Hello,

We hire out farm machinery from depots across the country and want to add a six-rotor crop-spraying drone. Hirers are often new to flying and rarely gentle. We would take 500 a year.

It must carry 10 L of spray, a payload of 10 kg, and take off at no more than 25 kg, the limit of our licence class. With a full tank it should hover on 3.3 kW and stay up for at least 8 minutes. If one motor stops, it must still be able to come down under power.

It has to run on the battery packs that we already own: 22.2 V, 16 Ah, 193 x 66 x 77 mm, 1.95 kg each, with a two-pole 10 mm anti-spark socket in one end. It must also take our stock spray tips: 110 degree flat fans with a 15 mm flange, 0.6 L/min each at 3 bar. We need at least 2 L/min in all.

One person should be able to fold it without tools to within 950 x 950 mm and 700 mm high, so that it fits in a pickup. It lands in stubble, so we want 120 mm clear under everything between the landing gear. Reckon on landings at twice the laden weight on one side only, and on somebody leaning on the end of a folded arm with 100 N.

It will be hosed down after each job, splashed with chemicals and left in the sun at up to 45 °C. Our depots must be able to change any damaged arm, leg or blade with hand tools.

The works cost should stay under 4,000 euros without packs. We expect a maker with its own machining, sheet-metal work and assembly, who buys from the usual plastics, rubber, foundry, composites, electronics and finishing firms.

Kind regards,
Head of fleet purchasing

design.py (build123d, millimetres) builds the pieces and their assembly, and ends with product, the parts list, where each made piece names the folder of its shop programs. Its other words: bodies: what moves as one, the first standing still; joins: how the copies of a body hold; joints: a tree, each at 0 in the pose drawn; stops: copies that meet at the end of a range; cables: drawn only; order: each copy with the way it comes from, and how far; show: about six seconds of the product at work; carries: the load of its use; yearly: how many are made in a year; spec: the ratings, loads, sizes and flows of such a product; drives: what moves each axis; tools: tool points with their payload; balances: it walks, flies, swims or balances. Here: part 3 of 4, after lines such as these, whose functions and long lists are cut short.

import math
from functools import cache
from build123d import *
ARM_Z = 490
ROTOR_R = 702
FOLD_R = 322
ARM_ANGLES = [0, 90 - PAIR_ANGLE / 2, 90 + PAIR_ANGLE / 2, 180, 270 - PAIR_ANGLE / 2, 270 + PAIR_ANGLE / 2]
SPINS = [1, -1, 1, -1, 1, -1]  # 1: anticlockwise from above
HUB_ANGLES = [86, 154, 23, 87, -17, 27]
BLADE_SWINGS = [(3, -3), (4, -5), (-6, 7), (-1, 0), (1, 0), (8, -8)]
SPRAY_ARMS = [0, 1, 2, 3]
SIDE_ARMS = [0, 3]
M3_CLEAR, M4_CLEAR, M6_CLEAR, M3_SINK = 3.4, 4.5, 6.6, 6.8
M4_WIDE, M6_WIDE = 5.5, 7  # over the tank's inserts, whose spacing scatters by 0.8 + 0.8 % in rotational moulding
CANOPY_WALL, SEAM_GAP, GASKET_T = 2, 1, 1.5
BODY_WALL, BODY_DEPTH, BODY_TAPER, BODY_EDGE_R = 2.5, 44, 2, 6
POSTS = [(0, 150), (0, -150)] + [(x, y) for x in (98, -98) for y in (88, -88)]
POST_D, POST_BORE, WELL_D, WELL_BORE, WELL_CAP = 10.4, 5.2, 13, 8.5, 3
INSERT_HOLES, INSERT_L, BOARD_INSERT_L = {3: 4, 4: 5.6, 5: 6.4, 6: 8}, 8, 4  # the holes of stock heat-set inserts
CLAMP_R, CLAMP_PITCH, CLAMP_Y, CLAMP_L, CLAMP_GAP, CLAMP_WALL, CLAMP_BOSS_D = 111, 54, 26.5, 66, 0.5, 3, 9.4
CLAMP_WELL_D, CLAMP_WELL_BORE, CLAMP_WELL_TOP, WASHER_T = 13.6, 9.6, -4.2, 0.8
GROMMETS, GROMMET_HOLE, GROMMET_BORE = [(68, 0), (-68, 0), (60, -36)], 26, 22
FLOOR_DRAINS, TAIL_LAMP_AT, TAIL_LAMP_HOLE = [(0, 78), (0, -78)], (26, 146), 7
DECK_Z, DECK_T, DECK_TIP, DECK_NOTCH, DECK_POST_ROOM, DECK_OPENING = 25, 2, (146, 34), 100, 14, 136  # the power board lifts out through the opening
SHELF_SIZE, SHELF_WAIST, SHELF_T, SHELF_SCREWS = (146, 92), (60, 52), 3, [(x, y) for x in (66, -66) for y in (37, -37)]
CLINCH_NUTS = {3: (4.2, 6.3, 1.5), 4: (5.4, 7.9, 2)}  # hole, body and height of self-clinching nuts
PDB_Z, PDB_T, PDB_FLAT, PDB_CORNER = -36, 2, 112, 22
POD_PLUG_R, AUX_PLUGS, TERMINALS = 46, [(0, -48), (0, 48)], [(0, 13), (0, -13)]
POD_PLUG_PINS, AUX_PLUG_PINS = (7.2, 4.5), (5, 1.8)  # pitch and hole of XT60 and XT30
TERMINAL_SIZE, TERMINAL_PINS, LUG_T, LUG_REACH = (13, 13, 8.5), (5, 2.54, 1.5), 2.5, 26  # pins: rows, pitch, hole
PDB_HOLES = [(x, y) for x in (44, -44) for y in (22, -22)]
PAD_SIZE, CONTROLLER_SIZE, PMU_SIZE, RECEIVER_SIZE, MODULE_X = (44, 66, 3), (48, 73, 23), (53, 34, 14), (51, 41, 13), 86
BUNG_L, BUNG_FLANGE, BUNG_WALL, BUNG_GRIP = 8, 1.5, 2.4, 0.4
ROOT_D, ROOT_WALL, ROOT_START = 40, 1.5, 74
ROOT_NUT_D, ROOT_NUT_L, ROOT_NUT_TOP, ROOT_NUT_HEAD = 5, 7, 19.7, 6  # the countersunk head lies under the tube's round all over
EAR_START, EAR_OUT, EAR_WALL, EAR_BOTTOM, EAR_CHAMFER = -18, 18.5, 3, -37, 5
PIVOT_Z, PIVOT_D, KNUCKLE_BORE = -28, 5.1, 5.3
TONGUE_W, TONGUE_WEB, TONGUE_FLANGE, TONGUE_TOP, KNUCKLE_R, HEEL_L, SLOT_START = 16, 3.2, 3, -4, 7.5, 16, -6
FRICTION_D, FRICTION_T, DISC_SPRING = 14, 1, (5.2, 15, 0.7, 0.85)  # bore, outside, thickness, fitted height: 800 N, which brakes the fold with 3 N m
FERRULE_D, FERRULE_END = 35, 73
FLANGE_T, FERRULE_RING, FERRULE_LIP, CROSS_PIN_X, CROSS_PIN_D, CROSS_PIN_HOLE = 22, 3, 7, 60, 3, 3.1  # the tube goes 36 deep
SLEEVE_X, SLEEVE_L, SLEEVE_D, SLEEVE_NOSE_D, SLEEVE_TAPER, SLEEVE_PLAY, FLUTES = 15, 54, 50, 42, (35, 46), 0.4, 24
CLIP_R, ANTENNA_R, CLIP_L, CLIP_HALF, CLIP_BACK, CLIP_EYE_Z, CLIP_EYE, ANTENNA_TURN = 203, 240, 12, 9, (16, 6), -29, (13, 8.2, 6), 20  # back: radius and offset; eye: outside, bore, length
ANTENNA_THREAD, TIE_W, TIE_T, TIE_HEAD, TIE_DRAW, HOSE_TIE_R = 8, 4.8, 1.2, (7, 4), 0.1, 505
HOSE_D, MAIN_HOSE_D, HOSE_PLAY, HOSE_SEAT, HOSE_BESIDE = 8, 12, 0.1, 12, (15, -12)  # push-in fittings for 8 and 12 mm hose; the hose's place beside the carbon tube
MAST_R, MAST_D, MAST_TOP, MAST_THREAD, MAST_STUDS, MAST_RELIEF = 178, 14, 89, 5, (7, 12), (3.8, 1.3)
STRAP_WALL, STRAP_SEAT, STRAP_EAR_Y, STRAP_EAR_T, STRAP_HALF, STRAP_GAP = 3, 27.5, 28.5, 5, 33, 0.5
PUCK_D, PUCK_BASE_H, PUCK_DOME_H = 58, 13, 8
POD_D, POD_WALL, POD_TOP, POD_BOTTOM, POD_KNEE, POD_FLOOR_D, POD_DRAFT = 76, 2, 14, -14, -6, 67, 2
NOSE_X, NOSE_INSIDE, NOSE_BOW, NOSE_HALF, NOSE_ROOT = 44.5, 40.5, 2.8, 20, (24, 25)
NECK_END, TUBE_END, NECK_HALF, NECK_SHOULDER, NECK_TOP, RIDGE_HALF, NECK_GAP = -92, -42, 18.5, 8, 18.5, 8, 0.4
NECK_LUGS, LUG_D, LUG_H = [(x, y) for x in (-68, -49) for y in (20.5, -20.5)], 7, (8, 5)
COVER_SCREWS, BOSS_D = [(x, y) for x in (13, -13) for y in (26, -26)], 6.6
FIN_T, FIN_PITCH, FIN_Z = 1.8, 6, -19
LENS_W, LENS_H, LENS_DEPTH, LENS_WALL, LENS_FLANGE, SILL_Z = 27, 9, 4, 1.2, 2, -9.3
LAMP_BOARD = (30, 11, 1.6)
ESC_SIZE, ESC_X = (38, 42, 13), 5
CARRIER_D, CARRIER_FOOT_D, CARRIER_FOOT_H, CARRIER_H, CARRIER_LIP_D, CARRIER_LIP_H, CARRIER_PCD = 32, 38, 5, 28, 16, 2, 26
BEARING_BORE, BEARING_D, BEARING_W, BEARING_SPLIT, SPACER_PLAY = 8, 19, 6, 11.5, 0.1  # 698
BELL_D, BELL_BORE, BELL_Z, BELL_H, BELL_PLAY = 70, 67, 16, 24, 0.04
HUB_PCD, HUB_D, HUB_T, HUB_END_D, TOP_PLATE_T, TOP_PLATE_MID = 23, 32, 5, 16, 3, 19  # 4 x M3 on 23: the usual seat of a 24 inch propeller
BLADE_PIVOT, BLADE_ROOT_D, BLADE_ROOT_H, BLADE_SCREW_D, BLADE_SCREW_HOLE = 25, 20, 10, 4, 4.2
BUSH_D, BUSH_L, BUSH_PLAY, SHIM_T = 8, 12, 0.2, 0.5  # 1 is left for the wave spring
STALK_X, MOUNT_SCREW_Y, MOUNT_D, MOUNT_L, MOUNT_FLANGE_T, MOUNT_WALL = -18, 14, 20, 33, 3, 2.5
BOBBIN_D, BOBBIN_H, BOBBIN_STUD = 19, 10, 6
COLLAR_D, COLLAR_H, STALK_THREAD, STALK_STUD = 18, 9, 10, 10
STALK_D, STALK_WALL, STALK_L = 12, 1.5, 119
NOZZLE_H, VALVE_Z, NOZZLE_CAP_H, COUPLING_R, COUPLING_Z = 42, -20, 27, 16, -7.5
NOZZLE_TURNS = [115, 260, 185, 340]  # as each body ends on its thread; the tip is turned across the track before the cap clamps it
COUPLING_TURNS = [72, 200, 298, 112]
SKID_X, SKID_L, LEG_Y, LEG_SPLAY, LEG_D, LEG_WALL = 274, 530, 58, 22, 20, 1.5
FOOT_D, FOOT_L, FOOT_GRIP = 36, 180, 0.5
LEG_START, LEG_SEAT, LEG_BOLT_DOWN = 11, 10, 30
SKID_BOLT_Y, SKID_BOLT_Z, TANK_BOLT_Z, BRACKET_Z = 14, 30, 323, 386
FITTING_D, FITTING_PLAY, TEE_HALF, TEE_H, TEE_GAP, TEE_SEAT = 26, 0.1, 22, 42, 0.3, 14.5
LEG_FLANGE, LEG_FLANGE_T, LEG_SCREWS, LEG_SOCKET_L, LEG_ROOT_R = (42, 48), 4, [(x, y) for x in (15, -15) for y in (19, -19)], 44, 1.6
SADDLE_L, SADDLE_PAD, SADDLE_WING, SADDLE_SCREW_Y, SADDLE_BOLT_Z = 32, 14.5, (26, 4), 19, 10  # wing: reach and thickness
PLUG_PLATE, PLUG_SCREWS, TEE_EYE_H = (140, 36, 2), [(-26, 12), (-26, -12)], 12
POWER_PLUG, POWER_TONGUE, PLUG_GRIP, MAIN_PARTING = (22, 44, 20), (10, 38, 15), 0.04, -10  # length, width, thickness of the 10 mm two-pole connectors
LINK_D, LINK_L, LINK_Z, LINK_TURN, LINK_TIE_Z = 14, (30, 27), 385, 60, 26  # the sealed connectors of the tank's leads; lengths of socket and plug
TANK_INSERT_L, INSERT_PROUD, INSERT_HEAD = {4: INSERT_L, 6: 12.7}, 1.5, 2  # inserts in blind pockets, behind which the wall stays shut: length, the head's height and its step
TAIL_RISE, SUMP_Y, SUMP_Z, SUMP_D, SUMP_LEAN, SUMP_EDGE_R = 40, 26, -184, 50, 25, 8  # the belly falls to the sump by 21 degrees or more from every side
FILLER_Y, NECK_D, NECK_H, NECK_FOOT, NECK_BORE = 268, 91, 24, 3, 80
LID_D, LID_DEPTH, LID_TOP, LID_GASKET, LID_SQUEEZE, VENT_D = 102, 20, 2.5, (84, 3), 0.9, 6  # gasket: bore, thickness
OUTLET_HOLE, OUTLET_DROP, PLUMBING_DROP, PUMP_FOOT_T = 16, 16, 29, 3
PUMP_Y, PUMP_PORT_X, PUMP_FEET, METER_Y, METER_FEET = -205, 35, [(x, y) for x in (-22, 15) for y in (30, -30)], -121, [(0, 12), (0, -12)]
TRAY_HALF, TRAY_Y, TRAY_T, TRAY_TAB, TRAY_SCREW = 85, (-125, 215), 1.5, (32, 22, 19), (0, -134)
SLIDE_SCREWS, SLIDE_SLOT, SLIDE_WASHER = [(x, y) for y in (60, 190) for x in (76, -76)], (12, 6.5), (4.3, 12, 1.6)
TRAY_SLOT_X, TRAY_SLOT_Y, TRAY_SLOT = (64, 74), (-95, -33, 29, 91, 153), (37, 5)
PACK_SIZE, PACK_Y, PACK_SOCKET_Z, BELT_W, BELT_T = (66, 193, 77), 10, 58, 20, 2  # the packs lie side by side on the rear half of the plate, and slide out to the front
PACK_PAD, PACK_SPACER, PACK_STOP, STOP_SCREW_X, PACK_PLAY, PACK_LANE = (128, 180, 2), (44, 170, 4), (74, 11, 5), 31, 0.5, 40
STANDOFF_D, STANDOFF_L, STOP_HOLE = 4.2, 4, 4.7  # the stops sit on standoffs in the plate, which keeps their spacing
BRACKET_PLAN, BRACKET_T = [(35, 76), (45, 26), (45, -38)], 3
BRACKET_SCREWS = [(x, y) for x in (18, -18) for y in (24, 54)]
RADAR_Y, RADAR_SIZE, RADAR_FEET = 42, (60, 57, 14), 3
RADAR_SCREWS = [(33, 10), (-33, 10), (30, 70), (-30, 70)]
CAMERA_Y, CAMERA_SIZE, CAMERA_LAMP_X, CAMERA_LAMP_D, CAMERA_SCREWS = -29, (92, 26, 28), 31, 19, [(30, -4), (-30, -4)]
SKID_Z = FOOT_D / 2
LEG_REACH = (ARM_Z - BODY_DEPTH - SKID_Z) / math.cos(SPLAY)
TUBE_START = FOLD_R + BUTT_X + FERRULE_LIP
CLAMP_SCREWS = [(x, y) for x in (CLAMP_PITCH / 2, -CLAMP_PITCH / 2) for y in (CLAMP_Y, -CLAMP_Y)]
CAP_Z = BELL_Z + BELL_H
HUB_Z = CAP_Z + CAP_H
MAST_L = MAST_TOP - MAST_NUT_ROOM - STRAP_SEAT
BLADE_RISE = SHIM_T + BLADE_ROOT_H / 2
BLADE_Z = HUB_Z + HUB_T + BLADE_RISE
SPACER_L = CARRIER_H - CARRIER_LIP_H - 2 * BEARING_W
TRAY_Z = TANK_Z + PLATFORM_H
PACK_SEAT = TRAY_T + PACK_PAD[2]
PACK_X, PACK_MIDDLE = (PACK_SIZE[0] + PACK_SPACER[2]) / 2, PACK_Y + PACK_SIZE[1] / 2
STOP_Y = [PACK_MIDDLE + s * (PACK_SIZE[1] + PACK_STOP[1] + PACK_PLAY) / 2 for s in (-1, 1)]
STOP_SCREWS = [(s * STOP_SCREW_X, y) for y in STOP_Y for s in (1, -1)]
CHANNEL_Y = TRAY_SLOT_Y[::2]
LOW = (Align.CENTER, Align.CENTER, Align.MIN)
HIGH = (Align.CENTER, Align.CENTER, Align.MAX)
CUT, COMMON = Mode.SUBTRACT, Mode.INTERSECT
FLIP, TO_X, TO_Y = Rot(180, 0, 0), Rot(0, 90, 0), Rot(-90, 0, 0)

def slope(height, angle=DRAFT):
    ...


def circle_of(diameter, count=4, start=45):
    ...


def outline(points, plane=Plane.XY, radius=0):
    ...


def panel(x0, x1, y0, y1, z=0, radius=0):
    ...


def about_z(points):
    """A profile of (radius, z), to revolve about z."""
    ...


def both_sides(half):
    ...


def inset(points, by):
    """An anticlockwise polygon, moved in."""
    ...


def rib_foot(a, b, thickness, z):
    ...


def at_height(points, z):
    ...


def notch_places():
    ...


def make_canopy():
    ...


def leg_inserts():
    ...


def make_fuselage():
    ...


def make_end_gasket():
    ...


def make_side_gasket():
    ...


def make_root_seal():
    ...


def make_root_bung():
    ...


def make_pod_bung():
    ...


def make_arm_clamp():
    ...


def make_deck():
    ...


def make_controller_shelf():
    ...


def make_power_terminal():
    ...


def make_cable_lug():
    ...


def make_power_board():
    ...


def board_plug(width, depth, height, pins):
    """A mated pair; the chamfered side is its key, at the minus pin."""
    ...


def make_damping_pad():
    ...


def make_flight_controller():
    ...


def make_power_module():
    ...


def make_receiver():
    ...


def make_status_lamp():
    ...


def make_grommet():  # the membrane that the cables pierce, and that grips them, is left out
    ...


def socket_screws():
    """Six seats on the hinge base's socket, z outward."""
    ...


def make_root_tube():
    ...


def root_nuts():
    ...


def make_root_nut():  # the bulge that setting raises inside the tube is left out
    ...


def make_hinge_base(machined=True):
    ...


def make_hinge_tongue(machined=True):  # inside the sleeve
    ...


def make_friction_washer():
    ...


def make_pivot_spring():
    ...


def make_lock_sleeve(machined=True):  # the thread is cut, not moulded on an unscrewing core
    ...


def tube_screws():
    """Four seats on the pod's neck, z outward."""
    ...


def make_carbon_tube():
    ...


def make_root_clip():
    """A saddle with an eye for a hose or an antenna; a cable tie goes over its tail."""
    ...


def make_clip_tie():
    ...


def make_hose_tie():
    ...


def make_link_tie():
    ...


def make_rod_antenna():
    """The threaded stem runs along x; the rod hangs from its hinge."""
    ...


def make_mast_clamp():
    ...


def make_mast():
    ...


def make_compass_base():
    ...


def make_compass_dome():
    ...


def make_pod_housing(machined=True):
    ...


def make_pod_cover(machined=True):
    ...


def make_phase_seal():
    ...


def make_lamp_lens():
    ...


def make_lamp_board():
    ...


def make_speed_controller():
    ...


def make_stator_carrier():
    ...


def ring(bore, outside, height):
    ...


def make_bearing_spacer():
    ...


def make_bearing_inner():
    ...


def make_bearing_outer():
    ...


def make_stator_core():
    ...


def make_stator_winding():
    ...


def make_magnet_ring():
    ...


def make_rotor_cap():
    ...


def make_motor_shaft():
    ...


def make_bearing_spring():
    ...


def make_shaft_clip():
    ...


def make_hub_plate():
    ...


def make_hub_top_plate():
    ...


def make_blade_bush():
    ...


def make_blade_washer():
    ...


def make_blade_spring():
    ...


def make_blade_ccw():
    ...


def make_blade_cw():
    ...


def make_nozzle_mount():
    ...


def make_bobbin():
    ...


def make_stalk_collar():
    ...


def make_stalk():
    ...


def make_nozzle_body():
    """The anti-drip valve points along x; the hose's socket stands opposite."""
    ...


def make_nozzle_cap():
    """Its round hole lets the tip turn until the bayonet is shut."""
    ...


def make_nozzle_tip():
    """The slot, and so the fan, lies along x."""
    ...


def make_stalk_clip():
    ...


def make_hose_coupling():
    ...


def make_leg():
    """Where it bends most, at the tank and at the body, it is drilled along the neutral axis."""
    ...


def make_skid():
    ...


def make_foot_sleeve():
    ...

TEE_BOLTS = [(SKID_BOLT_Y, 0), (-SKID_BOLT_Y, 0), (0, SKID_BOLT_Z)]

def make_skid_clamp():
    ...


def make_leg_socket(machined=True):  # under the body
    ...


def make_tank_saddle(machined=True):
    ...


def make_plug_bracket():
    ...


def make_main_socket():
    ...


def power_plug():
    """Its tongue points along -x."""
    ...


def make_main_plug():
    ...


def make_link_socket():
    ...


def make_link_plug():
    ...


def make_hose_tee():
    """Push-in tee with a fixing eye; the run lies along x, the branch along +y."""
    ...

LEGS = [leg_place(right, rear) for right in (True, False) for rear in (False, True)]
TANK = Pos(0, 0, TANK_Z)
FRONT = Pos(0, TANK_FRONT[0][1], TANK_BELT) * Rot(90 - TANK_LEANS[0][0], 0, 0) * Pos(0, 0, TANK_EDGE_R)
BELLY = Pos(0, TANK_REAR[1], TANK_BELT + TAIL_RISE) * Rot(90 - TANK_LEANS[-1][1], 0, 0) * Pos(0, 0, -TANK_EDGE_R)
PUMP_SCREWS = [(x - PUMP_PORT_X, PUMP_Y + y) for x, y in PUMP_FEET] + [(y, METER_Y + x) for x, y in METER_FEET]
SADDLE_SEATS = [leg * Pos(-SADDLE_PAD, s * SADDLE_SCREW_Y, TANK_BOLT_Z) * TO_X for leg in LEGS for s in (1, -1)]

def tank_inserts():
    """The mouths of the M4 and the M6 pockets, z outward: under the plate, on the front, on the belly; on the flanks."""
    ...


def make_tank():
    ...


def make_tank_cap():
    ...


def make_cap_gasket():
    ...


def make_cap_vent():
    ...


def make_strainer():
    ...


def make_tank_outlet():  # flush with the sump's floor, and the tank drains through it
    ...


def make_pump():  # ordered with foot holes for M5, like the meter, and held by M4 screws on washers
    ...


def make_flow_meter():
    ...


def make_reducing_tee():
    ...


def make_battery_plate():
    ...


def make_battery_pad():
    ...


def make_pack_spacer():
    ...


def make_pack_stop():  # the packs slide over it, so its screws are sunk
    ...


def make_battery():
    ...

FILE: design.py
def make_pack_plug():
    return power_plug()


def make_battery_strap():
    slot, side, top = TRAY_SLOT_X[1] - TRAY_SLOT[1] / 2, PACK_X + PACK_SIZE[0] / 2, PACK_SEAT + PACK_SIZE[2]
    inside = both_sides([(slot, 0), (slot, TRAY_T), (side, top)])
    with BuildPart() as part:
        extrude(outline(inset(inside, -BELT_T), Plane.XZ, BELT_T), BELT_W / 2, both=True)
        with Locations((-slot - 1, 0, top / 2)):
            Box(5, BELT_W + 6, 14)
        extrude(outline(inside, Plane.XZ), BELT_W, both=True, mode=CUT)
    return part.part


def make_radar_bracket():
    with BuildPart() as part:
        extrude(outline(both_sides(BRACKET_PLAN), radius=3), BRACKET_T)
        with Locations(*BRACKET_SCREWS):
            Hole(M4_WIDE / 2)
        with Locations(*RADAR_SCREWS, *CAMERA_SCREWS):
            Hole(1.5)
    return part.part


def make_radar():
    width, height, depth = RADAR_SIZE
    with BuildPart() as part:
        extrude(panel(-width / 2, width / 2, RADAR_Y - height / 2, RADAR_Y + height / 2, RADAR_FEET, 6), depth)
        chamfer(part.edges().group_by(Axis.Z)[-1], 1.5)
        with Locations(*RADAR_SCREWS):
            Cylinder(4.5, RADAR_FEET + 2, align=LOW)
        for x, y in RADAR_SCREWS:
            extrude(rib_foot((x, y), (0.7 * x, RADAR_Y + 0.7 * (y - RADAR_Y)), 7, RADAR_FEET), 2)
        with Locations(*at_height(RADAR_SCREWS, RADAR_FEET + 2)):
            Cylinder(4, depth, align=LOW, mode=CUT)
        with Locations(*RADAR_SCREWS):
            Hole(M3_CLEAR / 2)
        with Locations(Pos(0, RADAR_Y + height / 2 - 1, RADAR_FEET + depth / 2) * TO_Y):
            Cylinder(5.8, 14, align=LOW)
            Cone(5.5, 3.5, 20, align=LOW)
    return part.part


def make_camera():
    width, height, depth = CAMERA_SIZE
    with BuildPart() as part:
        with BuildSketch():
            with Locations((0, CAMERA_Y)):
                SlotOverall(width, height)
        extrude(amount=depth)
        chamfer(part.edges().group_by(Axis.Z)[-1], 1)
        extrude(outline(both_sides([(24, CAMERA_Y + 10), (18, CAMERA_Y + height / 2 + 6)])), depth - 5)
        extrude(panel(-38, 38, CAMERA_Y, CAMERA_SCREWS[0][1] + 5, 0, 4), 4)
        with Locations(*CAMERA_SCREWS):
            Hole(M3_CLEAR / 2)
        with Locations((0, CAMERA_Y, depth)):
            Cylinder(7, 7, align=LOW)
            with GridLocations(2 * CAMERA_LAMP_X, 0, 2, 1):
                Cylinder(CAMERA_LAMP_D / 2, 2, align=HIGH, mode=CUT)
        with Locations((0, CAMERA_Y, depth + 7)):
            Cone(3, 5.5, 1.5, align=HIGH, mode=CUT)
    return part.part


def make_camera_lamp():
    with BuildPart() as part:
        Cylinder(CAMERA_LAMP_D / 2, 2, align=HIGH)
    return part.part


# ================================================================ Standard parts
def screw(standard, d, length):
    head, height, key = {"ISO4762": {3: (5.5, 3, 2.5), 4: (7, 4, 3), 5: (8.5, 5, 4), 6: (10, 6, 5)}, "ISO7380": {3: (5.7, 1.65, 2), 4: (7.6, 2.2, 2.5)}}[standard][d]
    crown = [(head / 2, 0.9 * height), (0.45 * head, height)] if standard == "ISO4762" else [(head / 2, 0.15 * height), (0.44 * head, 0.5 * height), (0.25 * head, height)]
    with BuildPart() as part:
        revolve(about_z([(0, -length), (0.38 * d, -length), (d / 2, 0.12 * d - length), (d / 2, 0), (head / 2, 0), *crown, (0, height)]), Axis.Z)
        with BuildSketch(Plane.XY.offset(height)):
            RegularPolygon(key / 2, 6, major_radius=False)
        extrude(amount=-0.55 * height, mode=CUT)
    return part.part


def collar_screw(d, length):
    collar, thickness = {4: (9.4, 0.8)}[d]
    with BuildPart() as part:
        add(screw("ISO7380", d, length))
        Cylinder(collar / 2, thickness, align=LOW)
    return part.part


def sunk_screw(d, length):
    head, key = 1.12 * d, {3: 2}[d]
    with BuildPart() as part:
        revolve(about_z([(0, -length), (0.38 * d, -length), (d / 2, 0.12 * d - length), (d / 2, d / 2 - head), (head, 0), (0, 0)]), Axis.Z)
        with BuildSketch():
            RegularPolygon(key / 2, 6, major_radius=False)
        extrude(amount=-0.4 * d, mode=CUT)
    return part.part


def locknut(d):
    flats, body, height = {3: (5.5, 2.4, 4), 4: (7, 3.2, 5), 5: (8, 4.7, 6.2)}[d]
    with BuildPart() as part:
        with BuildSketch():
            RegularPolygon(flats / 2, 6, major_radius=False)
        extrude(amount=body)
        Cylinder(0.46 * flats, height, align=LOW)
        Hole(d / 2)
    return part.part


def thin_nut(d):
    flats, height = {5: (8, 2.5), 8: (13, 4)}[d]
    with BuildPart() as part:
        with BuildSketch():
            RegularPolygon(flats / 2, 6, major_radius=False)
        extrude(amount=height)
        Hole(d / 2)
    return part.part


def clinch_nut(d):
    hole, body, height = CLINCH_NUTS[d]
    with BuildPart() as part:
        Cylinder(body / 2, height, align=LOW)
        Cylinder(hole / 2, 0.9, align=HIGH)
        Hole(d / 2)
    return part.part


def insert(d, length=INSERT_L):
    with BuildPart() as part:
        Cylinder(INSERT_HOLES[d] / 2, length, align=HIGH)
        Hole(d / 2)
    return part.part


def headed_insert(d):
    with BuildPart() as part:
        add(insert(d, TANK_INSERT_L[d]))
        add(ring(d, INSERT_HOLES[d] + INSERT_HEAD, INSERT_PROUD))
    return part.part


def make_cross_pin():
    with BuildPart() as part:
        Cylinder(CROSS_PIN_D / 2, FERRULE_D, align=LOW)
        chamfer(part.edges().filter_by(GeomType.CIRCLE), 0.3)
    return part.part


# ================================================================ Where the copies stand
BODY = Pos(0, 0, ARM_Z)

FLOOR = BODY * Pos(0, 0, -BODY_DEPTH)
DECK_TOP = BODY * Pos(0, 0, DECK_Z + DECK_T)
BOARD_TOP = BODY * Pos(0, 0, PDB_Z + PDB_T)
ARMS = [BODY * Rot(0, 0, angle) for angle in ARM_ANGLES]
FOLDS = [arm * Pos(FOLD_R, 0, 0) for arm in ARMS]
PODS = [arm * Pos(ROTOR_R, 0, 0) for arm in ARMS]
LAMPS = [pod * Pos(NOSE_INSIDE + slope(SILL_Z + LENS_H / 2, POD_DRAFT), 0, SILL_Z + LENS_H / 2 + 0.1) * Rot(0, 90 + POD_DRAFT, 0) * Rot(0, 0, 90) for pod in PODS]
BEARINGS = [pod * Pos(0, 0, POD_TOP + z) for pod in PODS for z in (0, BEARING_W + SPACER_L)]
HUBS = [pod * Rot(0, 0, hub - angle) for pod, hub, angle in zip(PODS, HUB_ANGLES, ARM_ANGLES)]
PIVOTS = [hub * Rot(0, 0, 180 * k) * Pos(BLADE_PIVOT, 0, BLADE_Z) * Rot(0, 0, swing) for hub, swings in zip(HUBS, BLADE_SWINGS) for k, swing in enumerate(swings)]
CLAMP_SEATS = [arm * Pos(CLAMP_R + x, y, 0) for arm in ARMS for x, y in CLAMP_SCREWS]
MOUNTS = [PODS[i] * Pos(STALK_X, 0, FIN_Z) for i in SPRAY_ARMS]
COLLARS = [Pos(mount.position) * Pos(0, 0, -MOUNT_L - BOBBIN_H) for mount in MOUNTS]
NOZZLES = [collar * Pos(0, 0, -COLLAR_H - STALK_L) * Rot(0, 0, turn) for collar, turn in zip(COLLARS, NOZZLE_TURNS)]
COUPLINGS = [collar * Pos(0, 0, COUPLING_Z - COLLAR_H) * Rot(0, 0, turn) for collar, turn in zip(COLLARS, COUPLING_TURNS)]
MASTS = [ARMS[i] * Pos(MAST_R, 0, 0) for i in SIDE_ARMS]
MAST_EARS = [mast * Pos(0, s * STRAP_EAR_Y, 0) for mast in MASTS for s in (1, -1)]
ANTENNA_CLIPS = [ARMS[i] * Pos(ANTENNA_R, 0, 0) * Rot(s * ANTENNA_TURN, 0, 0) for i, s in zip(SIDE_ARMS, (-1, 1))]
ANTENNAS = [clip * Pos(0, 0, CLIP_EYE_Z) * Rot(s * ANTENNA_TURN, 0, 0) for clip, s in zip(ANTENNA_CLIPS, (1, -1))]
CLIPS = [ARMS[i] * Pos(CLIP_R - CLIP_L / 2, 0, 0) for i in SPRAY_ARMS] + ANTENNA_CLIPS
HOSE_SIDES = [1, -1, 1, -1]
HOSE_TIES = [ARMS[i] * Pos(HOSE_TIE_R, 0, 0) * TO_X * Rot(0, 0, s * math.degrees(math.atan2(HOSE_BESIDE[0], -HOSE_BESIDE[1]))) for i, s in zip(SPRAY_ARMS, HOSE_SIDES)]
SKIDS = [Rot(0, 0, turn) * Pos(SKID_X, 0, SKID_Z) * Rot(0, -LEG_SPLAY, 0) for turn in (0, 180)]
SKID_BOLTS = [leg * Pos(0, y, z) * TO_X for leg in LEGS for y, z in TEE_BOLTS]
LEG_BOLTS = [leg * Pos(0, 0, LEG_REACH - LEG_BOLT_DOWN) * TO_Y for leg in LEGS]
LEG_GRIP = FITTING_D / 2 + slope(LEG_SOCKET_L - LEG_BOLT_DOWN + 3.5)
SADDLE_BOLTS = [leg * Pos(0, 0, TANK_BOLT_Z + SADDLE_BOLT_Z) * TO_Y for leg in LEGS]
SADDLE_GRIP = FITTING_D / 2 - slope(SADDLE_BOLT_Z - 4, 1)
PIVOT_BOLTS = [fold * Pos(0, 0, PIVOT_Z) * TO_Y for fold in FOLDS]
LINK_LEGS = [0, 2, 3]  # for the camera, the radar, and pump and meter
LINK_SEATS = [LEGS[k] * Pos(0, 0, LINK_Z) * Rot(0, 0, 180 + (LINK_TURN if k < 2 else -LINK_TURN)) for k in LINK_LEGS]
LINKS = [seat * Pos((LEG_D + LINK_D) / 2, 0, 0) for seat in LINK_SEATS]
PLUG_PLACE = SKIDS[0] * Pos(LEG_D / 2, 0, BRACKET_Z) * TO_X * Rot(0, 0, 90)
TEES = [LEGS[1] * Pos(LEG_D / 2 + PLUG_PLATE[2], 0, BRACKET_Z) * TO_X, LEGS[3] * Pos(LEG_D / 2, 0, BRACKET_Z) * TO_X * Rot(0, 0, 180)]
BRACKET = TANK * FRONT * Pos(0, 0, INSERT_PROUD)
BRACKET_FACE = BRACKET * Pos(0, 0, BRACKET_T)
FILLER = TANK * Pos(0, FILLER_Y, 0)
LID = FILLER * Pos(0, 0, NECK_H + LID_GASKET[1] - LID_SQUEEZE)
SUMP = TANK * Pos(0, SUMP_Y, SUMP_Z)
PUMP_SEAT = TANK * BELLY * Pos(0, 0, -INSERT_PROUD)
PUMP = PUMP_SEAT * Pos(-PUMP_PORT_X, PUMP_Y, 0)
METER = PUMP_SEAT * Pos(0, METER_Y, 0) * Rot(0, 0, -90)
MANIFOLD = METER * Pos(-20, 0, INSERT_PROUD - PLUMBING_DROP)
PACKS = [Pos(s * PACK_X, PACK_MIDDLE, TRAY_Z + PACK_SEAT) for s in (1, -1)]
PACK_PLUGS = [pack * Pos(0, PACK_SIZE[1] / 2, PACK_SOCKET_Z) * Rot(0, 0, 90) for pack in PACKS]
MAIN_PLUG = PLUG_PLACE * Pos(MAIN_PARTING, 0, -POWER_PLUG[2] / 2)
LUGS = [BOARD_TOP * Pos(*p, TERMINAL_SIZE[2]) for p in TERMINALS]
SHELF_TOP = DECK_TOP * Pos(0, 0, SHELF_T)
CONTROLLER = SHELF_TOP * Pos(0, 0, PAD_SIZE[2])
TAIL_LAMP = FLOOR * Pos(*TAIL_LAMP_AT, 0) * FLIP

if __name__ == "__main__":
    cap_3x8, cap_3x10, cap_3x12, cap_3x16, cap_3x20 = (screw("ISO4762", 3, length) for length in (8, 10, 12, 16, 20))
    cap_4x10, cap_4x30, cap_4x35, cap_4x40 = (screw("ISO4762", 4, length) for length in (10, 30, 35, 40))
    cap_5x45, cap_6x10, cap_6x16 = (screw("ISO4762", *size) for size in ((5, 45), (6, 10), (6, 16)))
    button_3x6, button_3x8, button_4x8, button_4x20 = (screw("ISO7380", *size) for size in ((3, 6), (3, 8), (4, 8), (4, 20)))
    nut_3, nut_4, nut_5, insert_3, insert_4, insert_5 = locknut(3), locknut(4), locknut(5), insert(3, BOARD_INSERT_L), insert(4), insert(5)
    headed_4, headed_6, clinch_3, clinch_4, washer_4 = headed_insert(4), headed_insert(6), clinch_nut(3), clinch_nut(4), ring(4.3, 9, WASHER_T)
    power_terminal, cable_lug, root_bung, pod_bung, phase_seal = make_power_terminal(), make_cable_lug(), make_root_bung(), make_pod_bung(), make_phase_seal()
    friction_washer, pivot_spring, bearing_spring, nozzle_tip = make_friction_washer(), make_pivot_spring(), make_bearing_spring(), make_nozzle_tip()
    link_socket, link_plug, link_tie, pack_stop, sunk_3x6 = make_link_socket(), make_link_plug(), make_link_tie(), make_pack_stop(), sunk_screw(3, 6)
    collar_4x8, slide_washer, standoff = collar_screw(4, 8), ring(*SLIDE_WASHER), ring(3, STANDOFF_D, STANDOFF_L)
    pod_plug, aux_plug, grommet = board_plug(15.6, 8.2, 22, POD_PLUG_PINS), board_plug(10.2, 5.2, 16, AUX_PLUG_PINS), make_grommet()
    end_gasket, side_gasket, root_seal, arm_clamp = make_end_gasket(), make_side_gasket(), make_root_seal(), make_arm_clamp()
    root_tube, hinge_base, hinge_tongue, lock_sleeve = make_root_tube(), make_hinge_base(), make_hinge_tongue(), make_lock_sleeve()
    carbon_tube, cross_pin, root_clip, rod_antenna = make_carbon_tube(), make_cross_pin(), make_root_clip(), make_rod_antenna()
    mast_clamp, mast, compass_base, compass_dome = make_mast_clamp(), make_mast(), make_compass_base(), make_compass_dome()
    pod_housing, pod_cover, lamp_lens, lamp_board = make_pod_housing(), make_pod_cover(), make_lamp_lens(), make_lamp_board()
    speed_controller, stator_carrier, bearing_spacer = make_speed_controller(), make_stator_carrier(), make_bearing_spacer()
    bearing_inner, bearing_outer, stator_core, stator_winding = make_bearing_inner(), make_bearing_outer(), make_stator_core(), make_stator_winding()
    magnet_ring, rotor_cap, motor_shaft, shaft_clip = make_magnet_ring(), make_rotor_cap(), make_motor_shaft(), make_shaft_clip()
    hub_plate_low, hub_top_plate, blade_bush, blade_washer = make_hub_plate(), make_hub_top_plate(), make_blade_bush(), make_blade_washer()
    blade_ccw, blade_cw, blade_spring = make_blade_ccw(), make_blade_cw(), make_blade_spring()
    compass_nut, antenna_nut, root_nut, clip_tie, hose_tie = thin_nut(MAST_THREAD), thin_nut(ANTENNA_THREAD), make_root_nut(), make_clip_tie(), make_hose_tie()
    stalk_clip, pack_plug = make_stalk_clip(), make_pack_plug()
    nozzle_mount, bobbin, stalk_collar, stalk = make_nozzle_mount(), make_bobbin(), make_stalk_collar(), make_stalk()
    nozzle_body, nozzle_cap, hose_coupling, hose_tee = make_nozzle_body(), make_nozzle_cap(), make_hose_coupling(), make_hose_tee()
    leg_tube, skid, foot_sleeve, skid_clamp = make_leg(), make_skid(), make_foot_sleeve(), make_skid_clamp()
    leg_socket, tank_saddle, battery, battery_strap, camera_lamp = make_leg_socket(), make_tank_saddle(), make_battery(), make_battery_strap(), make_camera_lamp()
    assembly = Compound(children=[
        BODY * make_fuselage(),  # Fuselage-1
        BODY * make_canopy(),  # Canopy-1
        *[BODY * Rot(0, 0, turn) * end_gasket for turn in (0, 180)],  # End gasket
        *[BODY * Rot(0, 0, turn) * over * side_gasket for turn in (0, 180) for over in (Pos(), Pos(0, 0, GASKET_T) * FLIP)],  # Side gasket
        *[BODY * Pos(*p) * FLIP * insert_4 for p in POSTS],  # Canopy insert
        *[BODY * Pos(*p, -WELL_CAP) * FLIP * cap_4x10 for p in POSTS],  # Canopy screw
        *[FLOOR * Pos(*p) * FLIP * insert_4 for p in leg_inserts()],  # Floor insert
        *[FLOOR * Pos(*p) * grommet for p in GROMMETS],  # Grommet
        BODY * Pos(0, 0, PDB_Z) * make_power_board(),  # Power board-1
        *[BODY * Pos(*p, PDB_Z) * insert_3 for p in PDB_HOLES],  # Board insert
        *[BOARD_TOP * Pos(*p) * button_3x6 for p in PDB_HOLES],  # Board screw
        *[BOARD_TOP * Rot(0, 0, angle) * Pos(POD_PLUG_R, 0, 0) * pod_plug for angle in ARM_ANGLES],  # Pod plug
        *[BOARD_TOP * Pos(*p) * Rot(0, 0, 90) * aux_plug for p in AUX_PLUGS],  # Auxiliary plug
        *[BOARD_TOP * Pos(*p) * power_terminal for p in TERMINALS],  # Power terminal
        *[place * cable_lug for place in LUGS],  # Cable lug
        *[place * Pos(0, 0, LUG_T) * cap_6x10 for place in LUGS],  # Lug screw
        *[arm * Pos(CLAMP_R, 0, 0) * arm_clamp for arm in ARMS],  # Arm clamp
        BODY * Pos(0, 0, DECK_Z) * make_deck(),  # Deck-1
        *[seat * Pos(0, 0, DECK_Z + DECK_T) * clinch_4 for seat in CLAMP_SEATS],  # Clamp nut
        *[seat * Pos(0, 0, CLAMP_WELL_TOP) * FLIP * washer_4 for seat in CLAMP_SEATS],  # Clamp washer
        *[seat * Pos(0, 0, CLAMP_WELL_TOP - WASHER_T) * FLIP * cap_4x35 for seat in CLAMP_SEATS],  # Deck screw
        *[BODY * Pos(*p, DECK_Z) * FLIP * clinch_3 for p in SHELF_SCREWS],  # Deck nut
        DECK_TOP * make_controller_shelf(),  # Controller shelf-1
        *[SHELF_TOP * Pos(*p) * cap_3x8 for p in SHELF_SCREWS],  # Shelf screw
        SHELF_TOP * make_damping_pad(),  # Damping pad-1
        CONTROLLER * make_flight_controller(),  # Flight controller-1
        DECK_TOP * Pos(MODULE_X, 0, 0) * make_power_module(),  # Power module-1
        DECK_TOP * Pos(-MODULE_X, 0, 0) * make_receiver(),  # Receiver-1
        TAIL_LAMP * make_status_lamp(),  # Status lamp-1
        *[BODY * place * root_seal for place in notch_places()],  # Root seal
        *[arm * Pos(ROOT_START, 0, 0) * root_tube for arm in ARMS],  # Root tube
        *[arm * Pos(ROOT_START, 0, 0) * TO_X * root_bung for arm in ARMS],  # Root bung
        *[clip * TO_X * root_clip for clip in CLIPS],  # Root clip
        *[clip * TO_X * Pos(0, 0, CLIP_L - TIE_W / 2 - 0.3) * clip_tie for clip in CLIPS],  # Clip tie
        *[place * rod_antenna for place in ANTENNAS],  # Rod antenna
        *[place * TO_X * FLIP * antenna_nut for place in ANTENNAS],  # Antenna nut
        *[place * over * Rot(0, 0, 90) * Rot(90, 0, 0) * mast_clamp for place in MASTS for over in (Pos(), FLIP)],  # Mast clamp
        *[ear * Pos(0, 0, STRAP_GAP + STRAP_EAR_T) * cap_3x16 for ear in MAST_EARS],  # Mast screw
        *[ear * Pos(0, 0, -STRAP_GAP - STRAP_EAR_T) * FLIP * nut_3 for ear in MAST_EARS],  # Mast nut
        *[place * Pos(0, 0, STRAP_SEAT) * mast for place in MASTS],  # Mast
        *[place * Pos(0, 0, MAST_TOP) * FLIP * compass_nut for place in MASTS],  # Compass nut
        *[place * Pos(0, 0, MAST_TOP) * compass_base for place in MASTS],  # Satellite antenna base
        *[place * Pos(0, 0, MAST_TOP + PUCK_BASE_H) * compass_dome for place in MASTS],  # Satellite antenna dome
        *[fold * hinge_base for fold in FOLDS],  # Hinge base
        *[fold * seat * root_nut for fold in FOLDS for seat in root_nuts()],  # Root nut
        *[fold * seat * button_3x8 for fold in FOLDS for seat in socket_screws()],  # Socket screw
        *[place * Pos(0, 0, EAR_OUT + 0.03) * cap_5x45 for place in PIVOT_BOLTS],  # Pivot bolt
        *[place * over * Pos(0, 0, TONGUE_W / 2) * friction_washer for place in PIVOT_BOLTS for over in (Pos(), FLIP)],  # Friction washer
        *[place * FLIP * Pos(0, 0, EAR_OUT + 0.05) * pivot_spring for place in PIVOT_BOLTS],  # Pivot spring
        *[place * FLIP * Pos(0, 0, EAR_OUT + 0.05 + DISC_SPRING[3]) * nut_5 for place in PIVOT_BOLTS],  # Pivot nut
        *[fold * hinge_tongue for fold in FOLDS],  # Hinge tongue
        *[fold * Pos(CROSS_PIN_X, -FERRULE_D / 2, 0) * TO_Y * cross_pin for fold in FOLDS],  # Cross pin
        *[fold * Pos(SLEEVE_X, 0, 0) * TO_X * lock_sleeve for fold in FOLDS],  # Lock sleeve
        *[arm * Pos(TUBE_START, 0, 0) * carbon_tube for arm in ARMS],  # Carbon tube
        *[pod * Pos(TUBE_END - BUNG_FLANGE, 0, 0) * TO_X * FLIP * pod_bung for pod in PODS],  # Pod bung
        *[place * hose_tie for place in HOSE_TIES],  # Hose tie
        *[pod * pod_housing for pod in PODS],  # Pod housing
        *[pod * pod_cover for pod in PODS],  # Pod cover
        *[pod * phase_seal for pod in PODS],  # Phase seal
        *[pod * Pos(*p, POD_BOTTOM) * FLIP * cap_3x20 for pod in PODS for p in COVER_SCREWS],  # Cover screw
        *[pod * Pos(*p, -LUG_H[1]) * FLIP * cap_3x12 for pod in PODS for p in NECK_LUGS],  # Neck screw
        *[pod * seat * button_3x6 for pod in PODS for seat in tube_screws()],  # Tube screw
        *[place * lamp_lens for place in LAMPS],  # Lamp lens
        *[place * Pos(0, 0, -LENS_WALL - LAMP_BOARD[2]) * lamp_board for place in LAMPS],  # Lamp board
        *[pod * Pos(ESC_X, 0, POD_BOTTOM + POD_WALL) * speed_controller for pod in PODS],  # Speed controller
        *[pod * Pos(0, 0, POD_TOP) * stator_carrier for pod in PODS],  # Stator carrier
        *[pod * Pos(*p, POD_TOP - POD_WALL) * FLIP * cap_3x8 for pod in PODS for p in circle_of(CARRIER_PCD)],  # Carrier screw
        *[pod * Pos(0, 0, POD_TOP + CARRIER_FOOT_H) * stator_core for pod in PODS],  # Stator core
        *[pod * Pos(0, 0, POD_TOP + CARRIER_FOOT_H) * stator_winding for pod in PODS],  # Stator winding
        *[place * bearing_outer for place in BEARINGS],  # Bearing outer ring
        *[place * bearing_inner for place in BEARINGS],  # Bearing inner ring
        *[pod * Pos(0, 0, POD_TOP + BEARING_W) * bearing_spacer for pod in PODS],  # Bearing spacer
        *[hub * Pos(0, 0, BELL_Z) * magnet_ring for hub in HUBS],  # Magnet ring
        *[hub * Pos(0, 0, CAP_Z) * rotor_cap for hub in HUBS],  # Rotor cap
        *[hub * Pos(0, 0, CAP_Z) * motor_shaft for hub in HUBS],  # Motor shaft
        *[hub * Pos(0, 0, CAP_Z) * bearing_spring for hub in HUBS],  # Bearing spring
        *[hub * Pos(0, 0, POD_TOP - 0.75) * shaft_clip for hub in HUBS],  # Shaft clip
        *[hub * Pos(0, 0, HUB_Z) * hub_plate_low for hub in HUBS],  # Hub plate
        *[hub * Pos(*p, HUB_Z + HUB_T) * cap_3x10 for hub in HUBS for p in circle_of(HUB_PCD)],  # Hub screw
        *[pivot * Pos(0, 0, -BLADE_RISE) * blade_bush for pivot in PIVOTS],  # Blade bush
        *[pivot * Pos(0, 0, z) * blade_washer for pivot in PIVOTS for z in (-BLADE_RISE, BLADE_ROOT_H / 2)],  # Blade washer
        *[pivot * Pos(0, 0, BLADE_RISE) * blade_spring for pivot in PIVOTS],  # Blade spring
        *[pivot * blade_ccw for k, pivot in enumerate(PIVOTS) if SPINS[k // 2] > 0],  # Anticlockwise blade
        *[pivot * blade_cw for k, pivot in enumerate(PIVOTS) if SPINS[k // 2] < 0],  # Clockwise blade
        *[hub * Pos(0, 0, HUB_Z + HUB_T + BUSH_L) * hub_top_plate for hub in HUBS],  # Hub top plate
        *[pivot * Pos(0, 0, BUSH_L - BLADE_RISE + TOP_PLATE_T) * button_4x20 for pivot in PIVOTS],  # Blade screw
        *[mount * nozzle_mount for mount in MOUNTS],  # Nozzle mount
        *[mount * Pos(0, 0, -MOUNT_L) * FLIP * insert_5 for mount in MOUNTS],  # Mount insert
        *[mount * Pos(0, s * MOUNT_SCREW_Y, -MOUNT_FLANGE_T) * FLIP * cap_3x8 for mount in MOUNTS for s in (1, -1)],  # Mount screw
        *[mount * Pos(0, 0, -MOUNT_L) * bobbin for mount in MOUNTS],  # Stalk bobbin
        *[collar * stalk_collar for collar in COLLARS],  # Stalk collar
        *[collar * Pos(0, 0, -COLLAR_H) * stalk for collar in COLLARS],  # Stalk
        *[place * stalk_clip for place in COUPLINGS],  # Stalk clip
        *[place * hose_coupling for place in COUPLINGS],  # Hose coupling
        *[place * nozzle_body for place in NOZZLES],  # Nozzle body
        *[place * Pos(0, 0, -NOZZLE_H) * nozzle_cap for place in NOZZLES],  # Nozzle cap
        *[Pos(place.position) * Pos(0, 0, -NOZZLE_H) * nozzle_tip for place in NOZZLES],  # Nozzle tip
        *[leg * Pos(0, 0, LEG_REACH) * leg_socket for leg in LEGS],  # Leg socket
        *[FLOOR * Pos(*p, -LEG_FLANGE_T) * FLIP * cap_4x10 for p in leg_inserts()],  # Flange screw
        *[leg * Pos(0, 0, LEG_START) * leg_tube for leg in LEGS],  # Leg
        *[place * Pos(0, 0, LEG_GRIP) * cap_4x35 for place in LEG_BOLTS],  # Leg bolt
        *[place * FLIP * Pos(0, 0, LEG_GRIP) * nut_4 for place in LEG_BOLTS],  # Leg nut
        *[place * skid for place in SKIDS],  # Skid
        *[place * Rot(0, 0, turn) * Pos(0, SKID_L / 2 - FOOT_L, 0) * TO_Y * foot_sleeve for place in SKIDS for turn in (0, 180)],  # Foot sleeve
        *[leg * Rot(0, 0, turn) * skid_clamp for leg in LEGS for turn in (0, 180)],  # Skid clamp
        *[place * Pos(0, 0, TEE_SEAT) * cap_4x35 for place in SKID_BOLTS],  # Skid bolt
        *[place * FLIP * Pos(0, 0, TEE_SEAT) * nut_4 for place in SKID_BOLTS],  # Skid nut
        *[leg * Pos(0, 0, TANK_BOLT_Z) * tank_saddle for leg in LEGS],  # Tank saddle
        *[place * Pos(0, 0, SADDLE_GRIP) * cap_4x35 for place in SADDLE_BOLTS],  # Saddle bolt
        *[place * FLIP * Pos(0, 0, SADDLE_GRIP) * nut_4 for place in SADDLE_BOLTS],  # Saddle nut
        *[seat * Pos(0, 0, SADDLE_WING[1]) * cap_6x16 for seat in SADDLE_SEATS],  # Tank bolt
        PLUG_PLACE * make_plug_bracket(),  # Plug bracket-1
        PLUG_PLACE * make_main_socket(),  # Main socket-1
        MAIN_PLUG * make_main_plug(),  # Main plug-1
        *[PLUG_PLACE * Pos(*p, PLUG_PLATE[2]) * button_3x6 for p in PLUG_SCREWS],  # Plug screw
        *[place * hose_tee for place in TEES],  # Hose tee
        *[place * Pos(0, 0, TEE_EYE_H) * cap_4x40 for place in TEES],  # Tee bolt
        LEGS[0] * Pos(LEG_D / 2 + PLUG_PLATE[2], 0, BRACKET_Z) * TO_X * cap_4x30,  # Bracket bolt-1
        *[LEGS[k] * Pos(-LEG_D / 2, 0, BRACKET_Z) * TO_X * FLIP * nut_4 for k in (0, 1, 3)],  # Bracket nut
        *[place * link_socket for place in LINKS],  # Link socket
        *[place * link_plug for place in LINKS],  # Link plug
        *[seat * Pos(0, 0, LINK_TIE_Z) * link_tie for seat in LINK_SEATS],  # Link tie
        TANK * make_tank(),  # Tank-1
        *[TANK * place * insert_4 for place in tank_inserts()[4][:5]],  # Plate insert
        *[TANK * place * headed_4 for place in tank_inserts()[4][5:]],  # Small tank insert
        *[TANK * place * headed_6 for place in tank_inserts()[6]],  # Large tank insert
        FILLER * Pos(0, 0, NECK_H) * make_strainer(),  # Strainer-1
        LID * make_tank_cap(),  # Tank cap-1
        LID * Pos(0, 0, -LID_GASKET[1]) * make_cap_gasket(),  # Cap gasket-1
        LID * Pos(0, 0, LID_TOP) * make_cap_vent(),  # Cap vent-1
        SUMP * make_tank_outlet(),  # Tank outlet-1
        PUMP * make_pump(),  # Pump-1
        METER * make_flow_meter(),  # Flow meter-1
        MANIFOLD * make_reducing_tee(),  # Reducing tee-1
        *[PUMP_SEAT * Pos(*p, -PUMP_FOOT_T) * FLIP * washer_4 for p in PUMP_SCREWS],  # Pump washer
        *[PUMP_SEAT * Pos(*p, -PUMP_FOOT_T - WASHER_T) * FLIP * cap_4x10 for p in PUMP_SCREWS],  # Pump screw
        Pos(0, 0, TRAY_Z) * make_battery_plate(),  # Battery plate-1
        Pos(*TRAY_SCREW, TRAY_Z + TRAY_T) * button_4x8,  # Plate screw-1
        *[Pos(*p, TRAY_Z + TRAY_T) * slide_washer for p in SLIDE_SCREWS],  # Slot washer
        *[Pos(*p, TRAY_Z + TRAY_T + SLIDE_WASHER[2]) * collar_4x8 for p in SLIDE_SCREWS],  # Slot screw
        *[Pos(*p, TRAY_Z) * standoff for p in STOP_SCREWS],  # Stop standoff
        *[Pos(0, y, TRAY_Z + TRAY_T) * pack_stop for y in STOP_Y],  # Pack stop
        *[Pos(*p, TRAY_Z + TRAY_T + PACK_STOP[2]) * sunk_3x6 for p in STOP_SCREWS],  # Stop screw
        Pos(0, PACK_MIDDLE, TRAY_Z + TRAY_T) * make_battery_pad(),  # Battery pad-1
        *[place * battery for place in PACKS],  # Battery
        Pos(-PACK_SPACER[2] / 2, PACK_MIDDLE, TRAY_Z + PACK_SEAT + PACK_SIZE[2] / 2) * TO_X * make_pack_spacer(),  # Pack spacer-1

        *[place * pack_plug for place in PACK_PLUGS],  # Pack plug
        *[Pos(0, y, TRAY_Z) * battery_strap for y in CHANNEL_Y[1:]],  # Battery strap
        BRACKET * make_radar_bracket(),  # Radar bracket-1
        *[BRACKET_FACE * Pos(*p) * collar_4x8 for p in BRACKET_SCREWS],  # Bracket screw
        BRACKET_FACE * make_radar(),  # Radar-1
        *[BRACKET_FACE * Pos(*p, RADAR_FEET + 2) * cap_3x8 for p in RADAR_SCREWS],  # Radar screw
        BRACKET_FACE * make_camera(),  # Camera-1
        *[BRACKET_FACE * Pos(s * CAMERA_LAMP_X, CAMERA_Y, CAMERA_SIZE[2]) * camera_lamp for s in (1, -1)],  # Camera lamp
        *[BRACKET_FACE * Pos(*p, 4) * cap_3x8 for p in CAMERA_SCREWS],  # Camera screw
    ])


# ================================================================ The product
def one(name, i=0):
    return f"{name}-{i + 1}"


def some(name, count, i=0):
    """The i-th set of so many copies."""
    return [one(name, i * count + k) for k in range(count)]


def blade(k):
    return one("Anticlockwise blade" if SPINS[k // 2] > 0 else "Clockwise blade", k // 4 * 2 + k % 2)


def spot(place, x=0, y=0, z=0):
    return [round(v, 3) for v in (place * Pos(x, y, z)).position]


def way(place, x=0, y=0, z=0):
    return [round(v, 5) for v in (place * Pos(x, y, z)).position - place.position]


def made(name, material, finish, **more):
    return {name: {"folder": name.lower().replace(" ", "_"), "material": material, "finish": finish, **more}}


def bought(name, what, finish=None, grams=None, **more):
    return {name: {"bought": what, **({"finish": finish} if finish else {}), **({"grams": grams} if grams else {}), **more}}


def thread(male, d, pitch, start, end):
    return {"male": male, "d": d, "pitch": pitch, "from": list(start), "to": list(end)}


NYLON, ALLOY, SHEET = "PA6-GF30", "aluminium 6061-T6", "aluminium 5052-H32"
BLACK, COATED, ANODISED, RED, STEEL = "#1c1d20 plastic", "#18191c paint", "#18191c anodised", "#e8101c plastic", "stainless steel"
MOTOR = "frameless outer-rotor brushless motor 6218 with varnished stator, 150 rpm/V, 48 V 2500 W peak"
NOZZLE, COUPLING = "nozzle with strainer, anti-drip valve, round-hole bayonet cap and flat fan tip 110-015, 0.6 L/min at 3 bar", "push-in straight coupling 8 mm with tube clip"
POWER, ORANGE, DRUM_CAP = "two-pole anti-spark {} with 10 mm contacts, 180 A lasting and 400 A for 30 s", "#f08a10 plastic", "drum cap 96 x 6 with EPDM foam gasket"
# Every metal thread without a locknut is set with medium locking compound; the bearings are ordered as 698-2RS, with seals
SCREWS = {"ISO4762 M3x8": ["Carrier screw", "Mount screw", "Radar screw", "Camera screw", "Shelf screw"], "ISO4762 M3x10": ["Hub screw"], "ISO4762 M3x12": ["Neck screw"],
          "ISO4762 M3x16": ["Mast screw"], "ISO4762 M3x20": ["Cover screw"], "ISO4762 M4x10": ["Canopy screw", "Flange screw", "Pump screw"], "ISO4762 M4x30": ["Bracket bolt"],
          "ISO4762 M4x35": ["Deck screw", "Leg bolt", "Skid bolt", "Saddle bolt"], "ISO4762 M4x40": ["Tee bolt"], "ISO4762 M6x16": ["Tank bolt"], "ISO4762 M5x45": ["Pivot bolt"], "ISO4762 M6x10": ["Lug screw"],
          "ISO7380 M3x6": ["Tube screw", "Plug screw", "Board screw"], "ISO7380 M3x8": ["Socket screw"], "ISO7380 M4x8": ["Plate screw"], "ISO10642 M3x6": ["Stop screw"], "ISO7380 M4x20": ["Blade screw"],
          "ISO10511 M3": ["Mast nut"], "ISO10511 M4": ["Leg nut", "Skid nut", "Bracket nut", "Saddle nut"], "ISO7040 M5": ["Pivot nut"], "ISO4035 M5": ["Compass nut"], "ISO4035 M8x0.75": ["Antenna nut"],
          "CLINCH M3": ["Deck nut"], "CLINCH M4": ["Clamp nut"], "STANDOFF M3x4": ["Stop standoff"], "ISO7089 M4": ["Clamp washer", "Pump washer"], "ISO2338 3x35": ["Cross pin"], "DIN6799 6": ["Shaft clip"], "BEARING 698": ["Bearing inner ring", "Bearing outer ring"]}
PIECES = {
    **made("Fuselage", NYLON, RED), **made("Canopy", "ASA", RED), **made("End gasket", "foam", "black foam"), **made("Side gasket", "foam", "black foam"),
    **made("Root seal", "rubber EPDM", "black rubber"), **made("Arm clamp", NYLON, BLACK), **made("Deck", ALLOY, ANODISED),
    **made("Root bung", "rubber EPDM", "black rubber"), **made("Pod bung", "rubber EPDM", "black rubber"),
    **made("Power board", "FR4", "black plastic"), **made("Damping pad", "foam", "grey foam"), **made("Root tube", ALLOY, ANODISED), **made("Root clip", "PA6", BLACK),
    **made("Mast clamp", ALLOY, ANODISED, threads=[thread(False, MAST_THREAD, 0.8, (0, STRAP_SEAT, 0), (0, ROOT_D / 2, 0))]),
    **made("Mast", ALLOY, ANODISED, threads=[thread(True, MAST_THREAD, 0.8, (0, 0, -MAST_RELIEF[1]), (0, 0, -MAST_STUDS[0])), thread(True, MAST_THREAD, 0.8, (0, 0, MAST_L + MAST_RELIEF[1]), (0, 0, MAST_L + MAST_STUDS[1]))]),
    **made("Hinge base", NYLON, BLACK), **made("Hinge tongue", "aluminium A380", COATED), **made("Lock sleeve", NYLON, BLACK),
    **made("Pod housing", "aluminium A380", COATED), **made("Pod cover", "aluminium A380", COATED), **made("Lamp lens", "PC", "#f2f2ee plastic"), **made("Lamp board", "FR4", "white plastic"),
    **made("Stator carrier", ALLOY, ANODISED), **made("Bearing spacer", ALLOY, "aluminium"), **made("Rotor cap", ALLOY, ANODISED), **made("Motor shaft", "stainless steel 420", STEEL),
    **made("Hub plate", ALLOY, ANODISED), **made("Hub top plate", ALLOY, ANODISED), **made("Anticlockwise blade", NYLON, "#2b3034 plastic"), **made("Clockwise blade", NYLON, "#2b3034 plastic"),
    **made("Nozzle mount", NYLON, BLACK),
    **made("Stalk collar", ALLOY, ANODISED, threads=[thread(True, STALK_THREAD, 1, (0, 0, -COLLAR_H - 2), (0, 0, -COLLAR_H - STALK_STUD))]),
    **made("Stalk", ALLOY, ANODISED, threads=[thread(False, STALK_THREAD, 1, (0, 0, z), (0, 0, z + s * (STALK_STUD + 2))) for z, s in ((0, -1), (-STALK_L, 1))]),
    **made("Leg socket", NYLON, BLACK), **made("Leg", ALLOY, ANODISED), **made("Skid", ALLOY, ANODISED), **made("Foot sleeve", "foam", "black foam"),
    **made("Skid clamp", NYLON, BLACK), **made("Tank saddle", NYLON, BLACK), **made("Plug bracket", SHEET, ANODISED), **made("Tank", "HDPE", "#eceaf0 plastic"),
    **made("Pack stop", "acetal (POM)", BLACK), **made("Pack spacer", "foam", "black foam"),
    **made("Battery plate", SHEET, ANODISED), **made("Radar bracket", SHEET, ANODISED), **made("Battery pad", "foam", "black foam"), **made("Controller shelf", "phenolic laminate", BLACK),
    **{name: {"bought": size, "finish": STEEL} for size, names in SCREWS.items() for name in names},
    **bought("Board insert", "INSERT M3x4"),
    **{name: {"bought": f"heat-set insert M{d} x {INSERT_L} for a {INSERT_HOLES[d]} hole", "finish": "brass", "material": "brass C360", "threads": [thread(False, d, pitch, (0, 0, 0), (0, 0, -INSERT_L))]}
       for name, d, pitch in (("Canopy insert", 4, 0.7), ("Floor insert", 4, 0.7), ("Plate insert", 4, 0.7), ("Mount insert", 5, 0.8))},
    **{name: {"bought": f"headed heat-set insert M{d} x {TANK_INSERT_L[d]} for a {INSERT_HOLES[d]} hole", "finish": "brass", "material": "brass C360", "threads": [thread(False, d, pitch, (0, 0, INSERT_PROUD), (0, 0, -TANK_INSERT_L[d]))]}
       for name, d, pitch in (("Small tank insert", 4, 0.7), ("Large tank insert", 6, 1))},
    **bought("Bracket screw", "button head screw with collar M4 x 8, ISO 7380-2", STEEL, material="stainless steel 304", threads=[thread(True, 4, 0.7, (0, 0, 0), (0, 0, -8))]),
    **bought("Slot screw", "button head screw with collar M4 x 8, ISO 7380-2", STEEL, material="stainless steel 304", threads=[thread(True, 4, 0.7, (0, 0, 0), (0, 0, -8))]),
    **bought("Slot washer", "heavy washer 4.3 x 12 x 1.6, DIN 7349", STEEL, material="stainless steel 304"),
    **bought("Root nut", "countersunk rivet nut M3", STEEL, 0.7, threads=[thread(False, 3, 0.5, (0, 0, 0), (0, 0, -ROOT_NUT_L))]),
    **bought("Friction washer", "fibre friction washer 5.3 x 14 x 1", BLACK, 0.2, material="phenolic laminate"),
    **bought("Pivot spring", "disc spring 15 x 5.2 x 0.7, free height 1.25, 800 N at 0.85", "blackened steel", 0.9, material="stainless spring steel 301"),
    **bought("Bearing spring", "wave spring 8.2 x 11.2, free height 2, 25 N at 1", STEEL, 0.1, material="stainless spring steel 301"),
    **bought("Blade spring", "wave spring 8.4 x 16, free height 2.2, 40 N at 1", STEEL, 0.3, material="stainless spring steel 301"),
    **bought("Phase seal", "neutral-cure silicone sealant", "black rubber", 0.2, material="silicone"),
    **bought("Clip tie", "cable tie 4.8 x 200", BLACK, 1, material="PA6", flexible=True), **bought("Hose tie", "cable tie 4.8 x 160", BLACK, 0.9, material="PA6", flexible=True),
    **bought("Link tie", "cable tie 4.8 x 160", BLACK, 0.9, material="PA6", flexible=True),
    **bought("Link socket", "sealed keyed in-line socket, 8 ways, 5 A", BLACK, 6, material="PA6"), **bought("Link plug", "sealed keyed in-line plug, 8 ways, 5 A", BLACK, 6, material="PA6"),
    **bought("Grommet", "rubber membrane grommet 22 x 26 x 2.5", "black rubber", 2.5, material="rubber EPDM"),
    **bought("Pod plug", "XT60 connector pair 60 A", "#f2b705 plastic", 7), **bought("Auxiliary plug", "XT30 connector pair 15 A", "#f2b705 plastic", 2),
    **bought("Power terminal", "solder-in power terminal M6 with 25 pins, 250 A lasting", "silver", 11, material="brass C360", threads=[thread(False, 6, 1, (0, 0, TERMINAL_SIZE[2]), (0, 0, 0.4))]),
    **bought("Cable lug", "crimp lug 16 mm2 for M6", "silver", 8, material="copper"),
    **bought("Main socket", POWER.format("panel socket"), ORANGE, 38, material="PA6", threads=[thread(False, 3, 0.5, (*p, 0), (*p, -6)) for p in PLUG_SCREWS]),
    **bought("Main plug", POWER.format("plug"), ORANGE, 36, material="PA6"), **bought("Pack plug", POWER.format("plug"), ORANGE, 36, material="PA6"),
    **bought("Flight controller", "flight controller module 5 V 3 W with gyros, accelerometers and barometer", "#3a3d42 paint", 87),
    **bought("Power module", "power module 12S to 5 V 2 A and 12 V 1 A", BLACK, 41), **bought("Receiver", "radio receiver module 2.4 GHz 12 channels 12 V 2 W", BLACK, 22),
    **bought("Status lamp", "status LED module 5 V 1 W", "#f2f2ee plastic", 8),
    **bought("Rod antenna", "hinged rod antenna 2.4 GHz with M8 bulkhead stem", BLACK, 9, threads=[thread(True, ANTENNA_THREAD, 0.75, (-5.5, 0, 0), (3, 0, 0))]),
    **bought("Satellite antenna base", "GNSS and compass module 5 V", "#d8d6de paint", 25, threads=[thread(False, MAST_THREAD, 0.8, (0, 0, 0), (0, 0, 10))]),
    **bought("Satellite antenna dome", "GNSS and compass module 5 V", "#22282b plastic", 15),
    **bought("Carbon tube", "roll-wrapped carbon fibre tube 30 x 27, cut and drilled", "#202426 plastic", 62, material="carbon fibre"),
    **bought("Speed controller", "potted field-oriented motor driver module 14S 80 A", "#30343a plastic", 45),
    **bought("Stator core", MOTOR, "steel", 150), **bought("Stator winding", MOTOR, "copper", 60), **bought("Magnet ring", MOTOR, COATED, 103),
    **bought("Blade bush", "stainless spacer 8 x 4.2 x 12", STEEL, 3.5, material="stainless steel 304"), **bought("Blade washer", "nylon shim washer 8 x 16 x 0.5", "white plastic", 0.1, material="PA6"),
    **bought("Stalk bobbin", "silicone bobbin mount 19 x 10, M5 studs", "#e6e6ea plastic", 8, threads=[thread(True, 5, 0.8, (0, 0, z), (0, 0, z + s * BOBBIN_STUD)) for z, s in ((0, 1), (-BOBBIN_H, -1))]),
    **bought("Hose coupling", COUPLING, "#3b5fa8 plastic", 4, material="acetal (POM)"), **bought("Stalk clip", COUPLING, BLACK, 2, material="acetal (POM)"),
    **bought("Hose tee", "push-in tee 8 mm with fixing eye", "#24304f plastic", 10, material="acetal (POM)"),
    **bought("Reducing tee", "push-in reducing tee 12 to 8 mm", "#24304f plastic", 14, material="acetal (POM)"),
    **bought("Nozzle body", NOZZLE, BLACK, 28, material="acetal (POM)", threads=[thread(True, STALK_THREAD, 1, (0, 0, 0), (0, 0, 8))]),
    **bought("Nozzle cap", NOZZLE, "#05b478 plastic", 7, material="acetal (POM)"), **bought("Nozzle tip", NOZZLE, "#05b478 plastic", 1, material="acetal (POM)"),
    **bought("Tank cap", DRUM_CAP, BLACK, 42, material="PP"), **bought("Cap gasket", DRUM_CAP, "black foam", 1, material="foam"),
    **bought("Strainer", "filler strainer basket 80 mm", "#2d62b5 plastic", 15, material="PP"), **bought("Cap vent", "snap-in breather valve 6 mm", "black rubber", 1, material="rubber EPDM"),
    **bought("Tank outlet", "weld-in tank elbow 16 mm with 12 mm push-in socket", "#eceaf0 plastic", 10, material="HDPE"),
    **bought("Pump", "brushless diaphragm pump 48 V 60 W, 5 L/min, with driver", BLACK, 390), **bought("Flow meter", "turbine flow sensor 0.2 to 6 L/min, 5 V", BLACK, 35),
    **bought("Battery", "lithium polymer battery 6S 22.2 V 16 Ah with protection, thermistor and socket", "#1f5fc4 plastic", 1950),
    **bought("Battery strap", "hook-and-loop strap 20 x 2 with buckle", "black fabric", 12, material="fabric"),
    **bought("Radar", "obstacle radar sensor 24 GHz, 12 V 2 W, CAN", "#34323e plastic", 85),
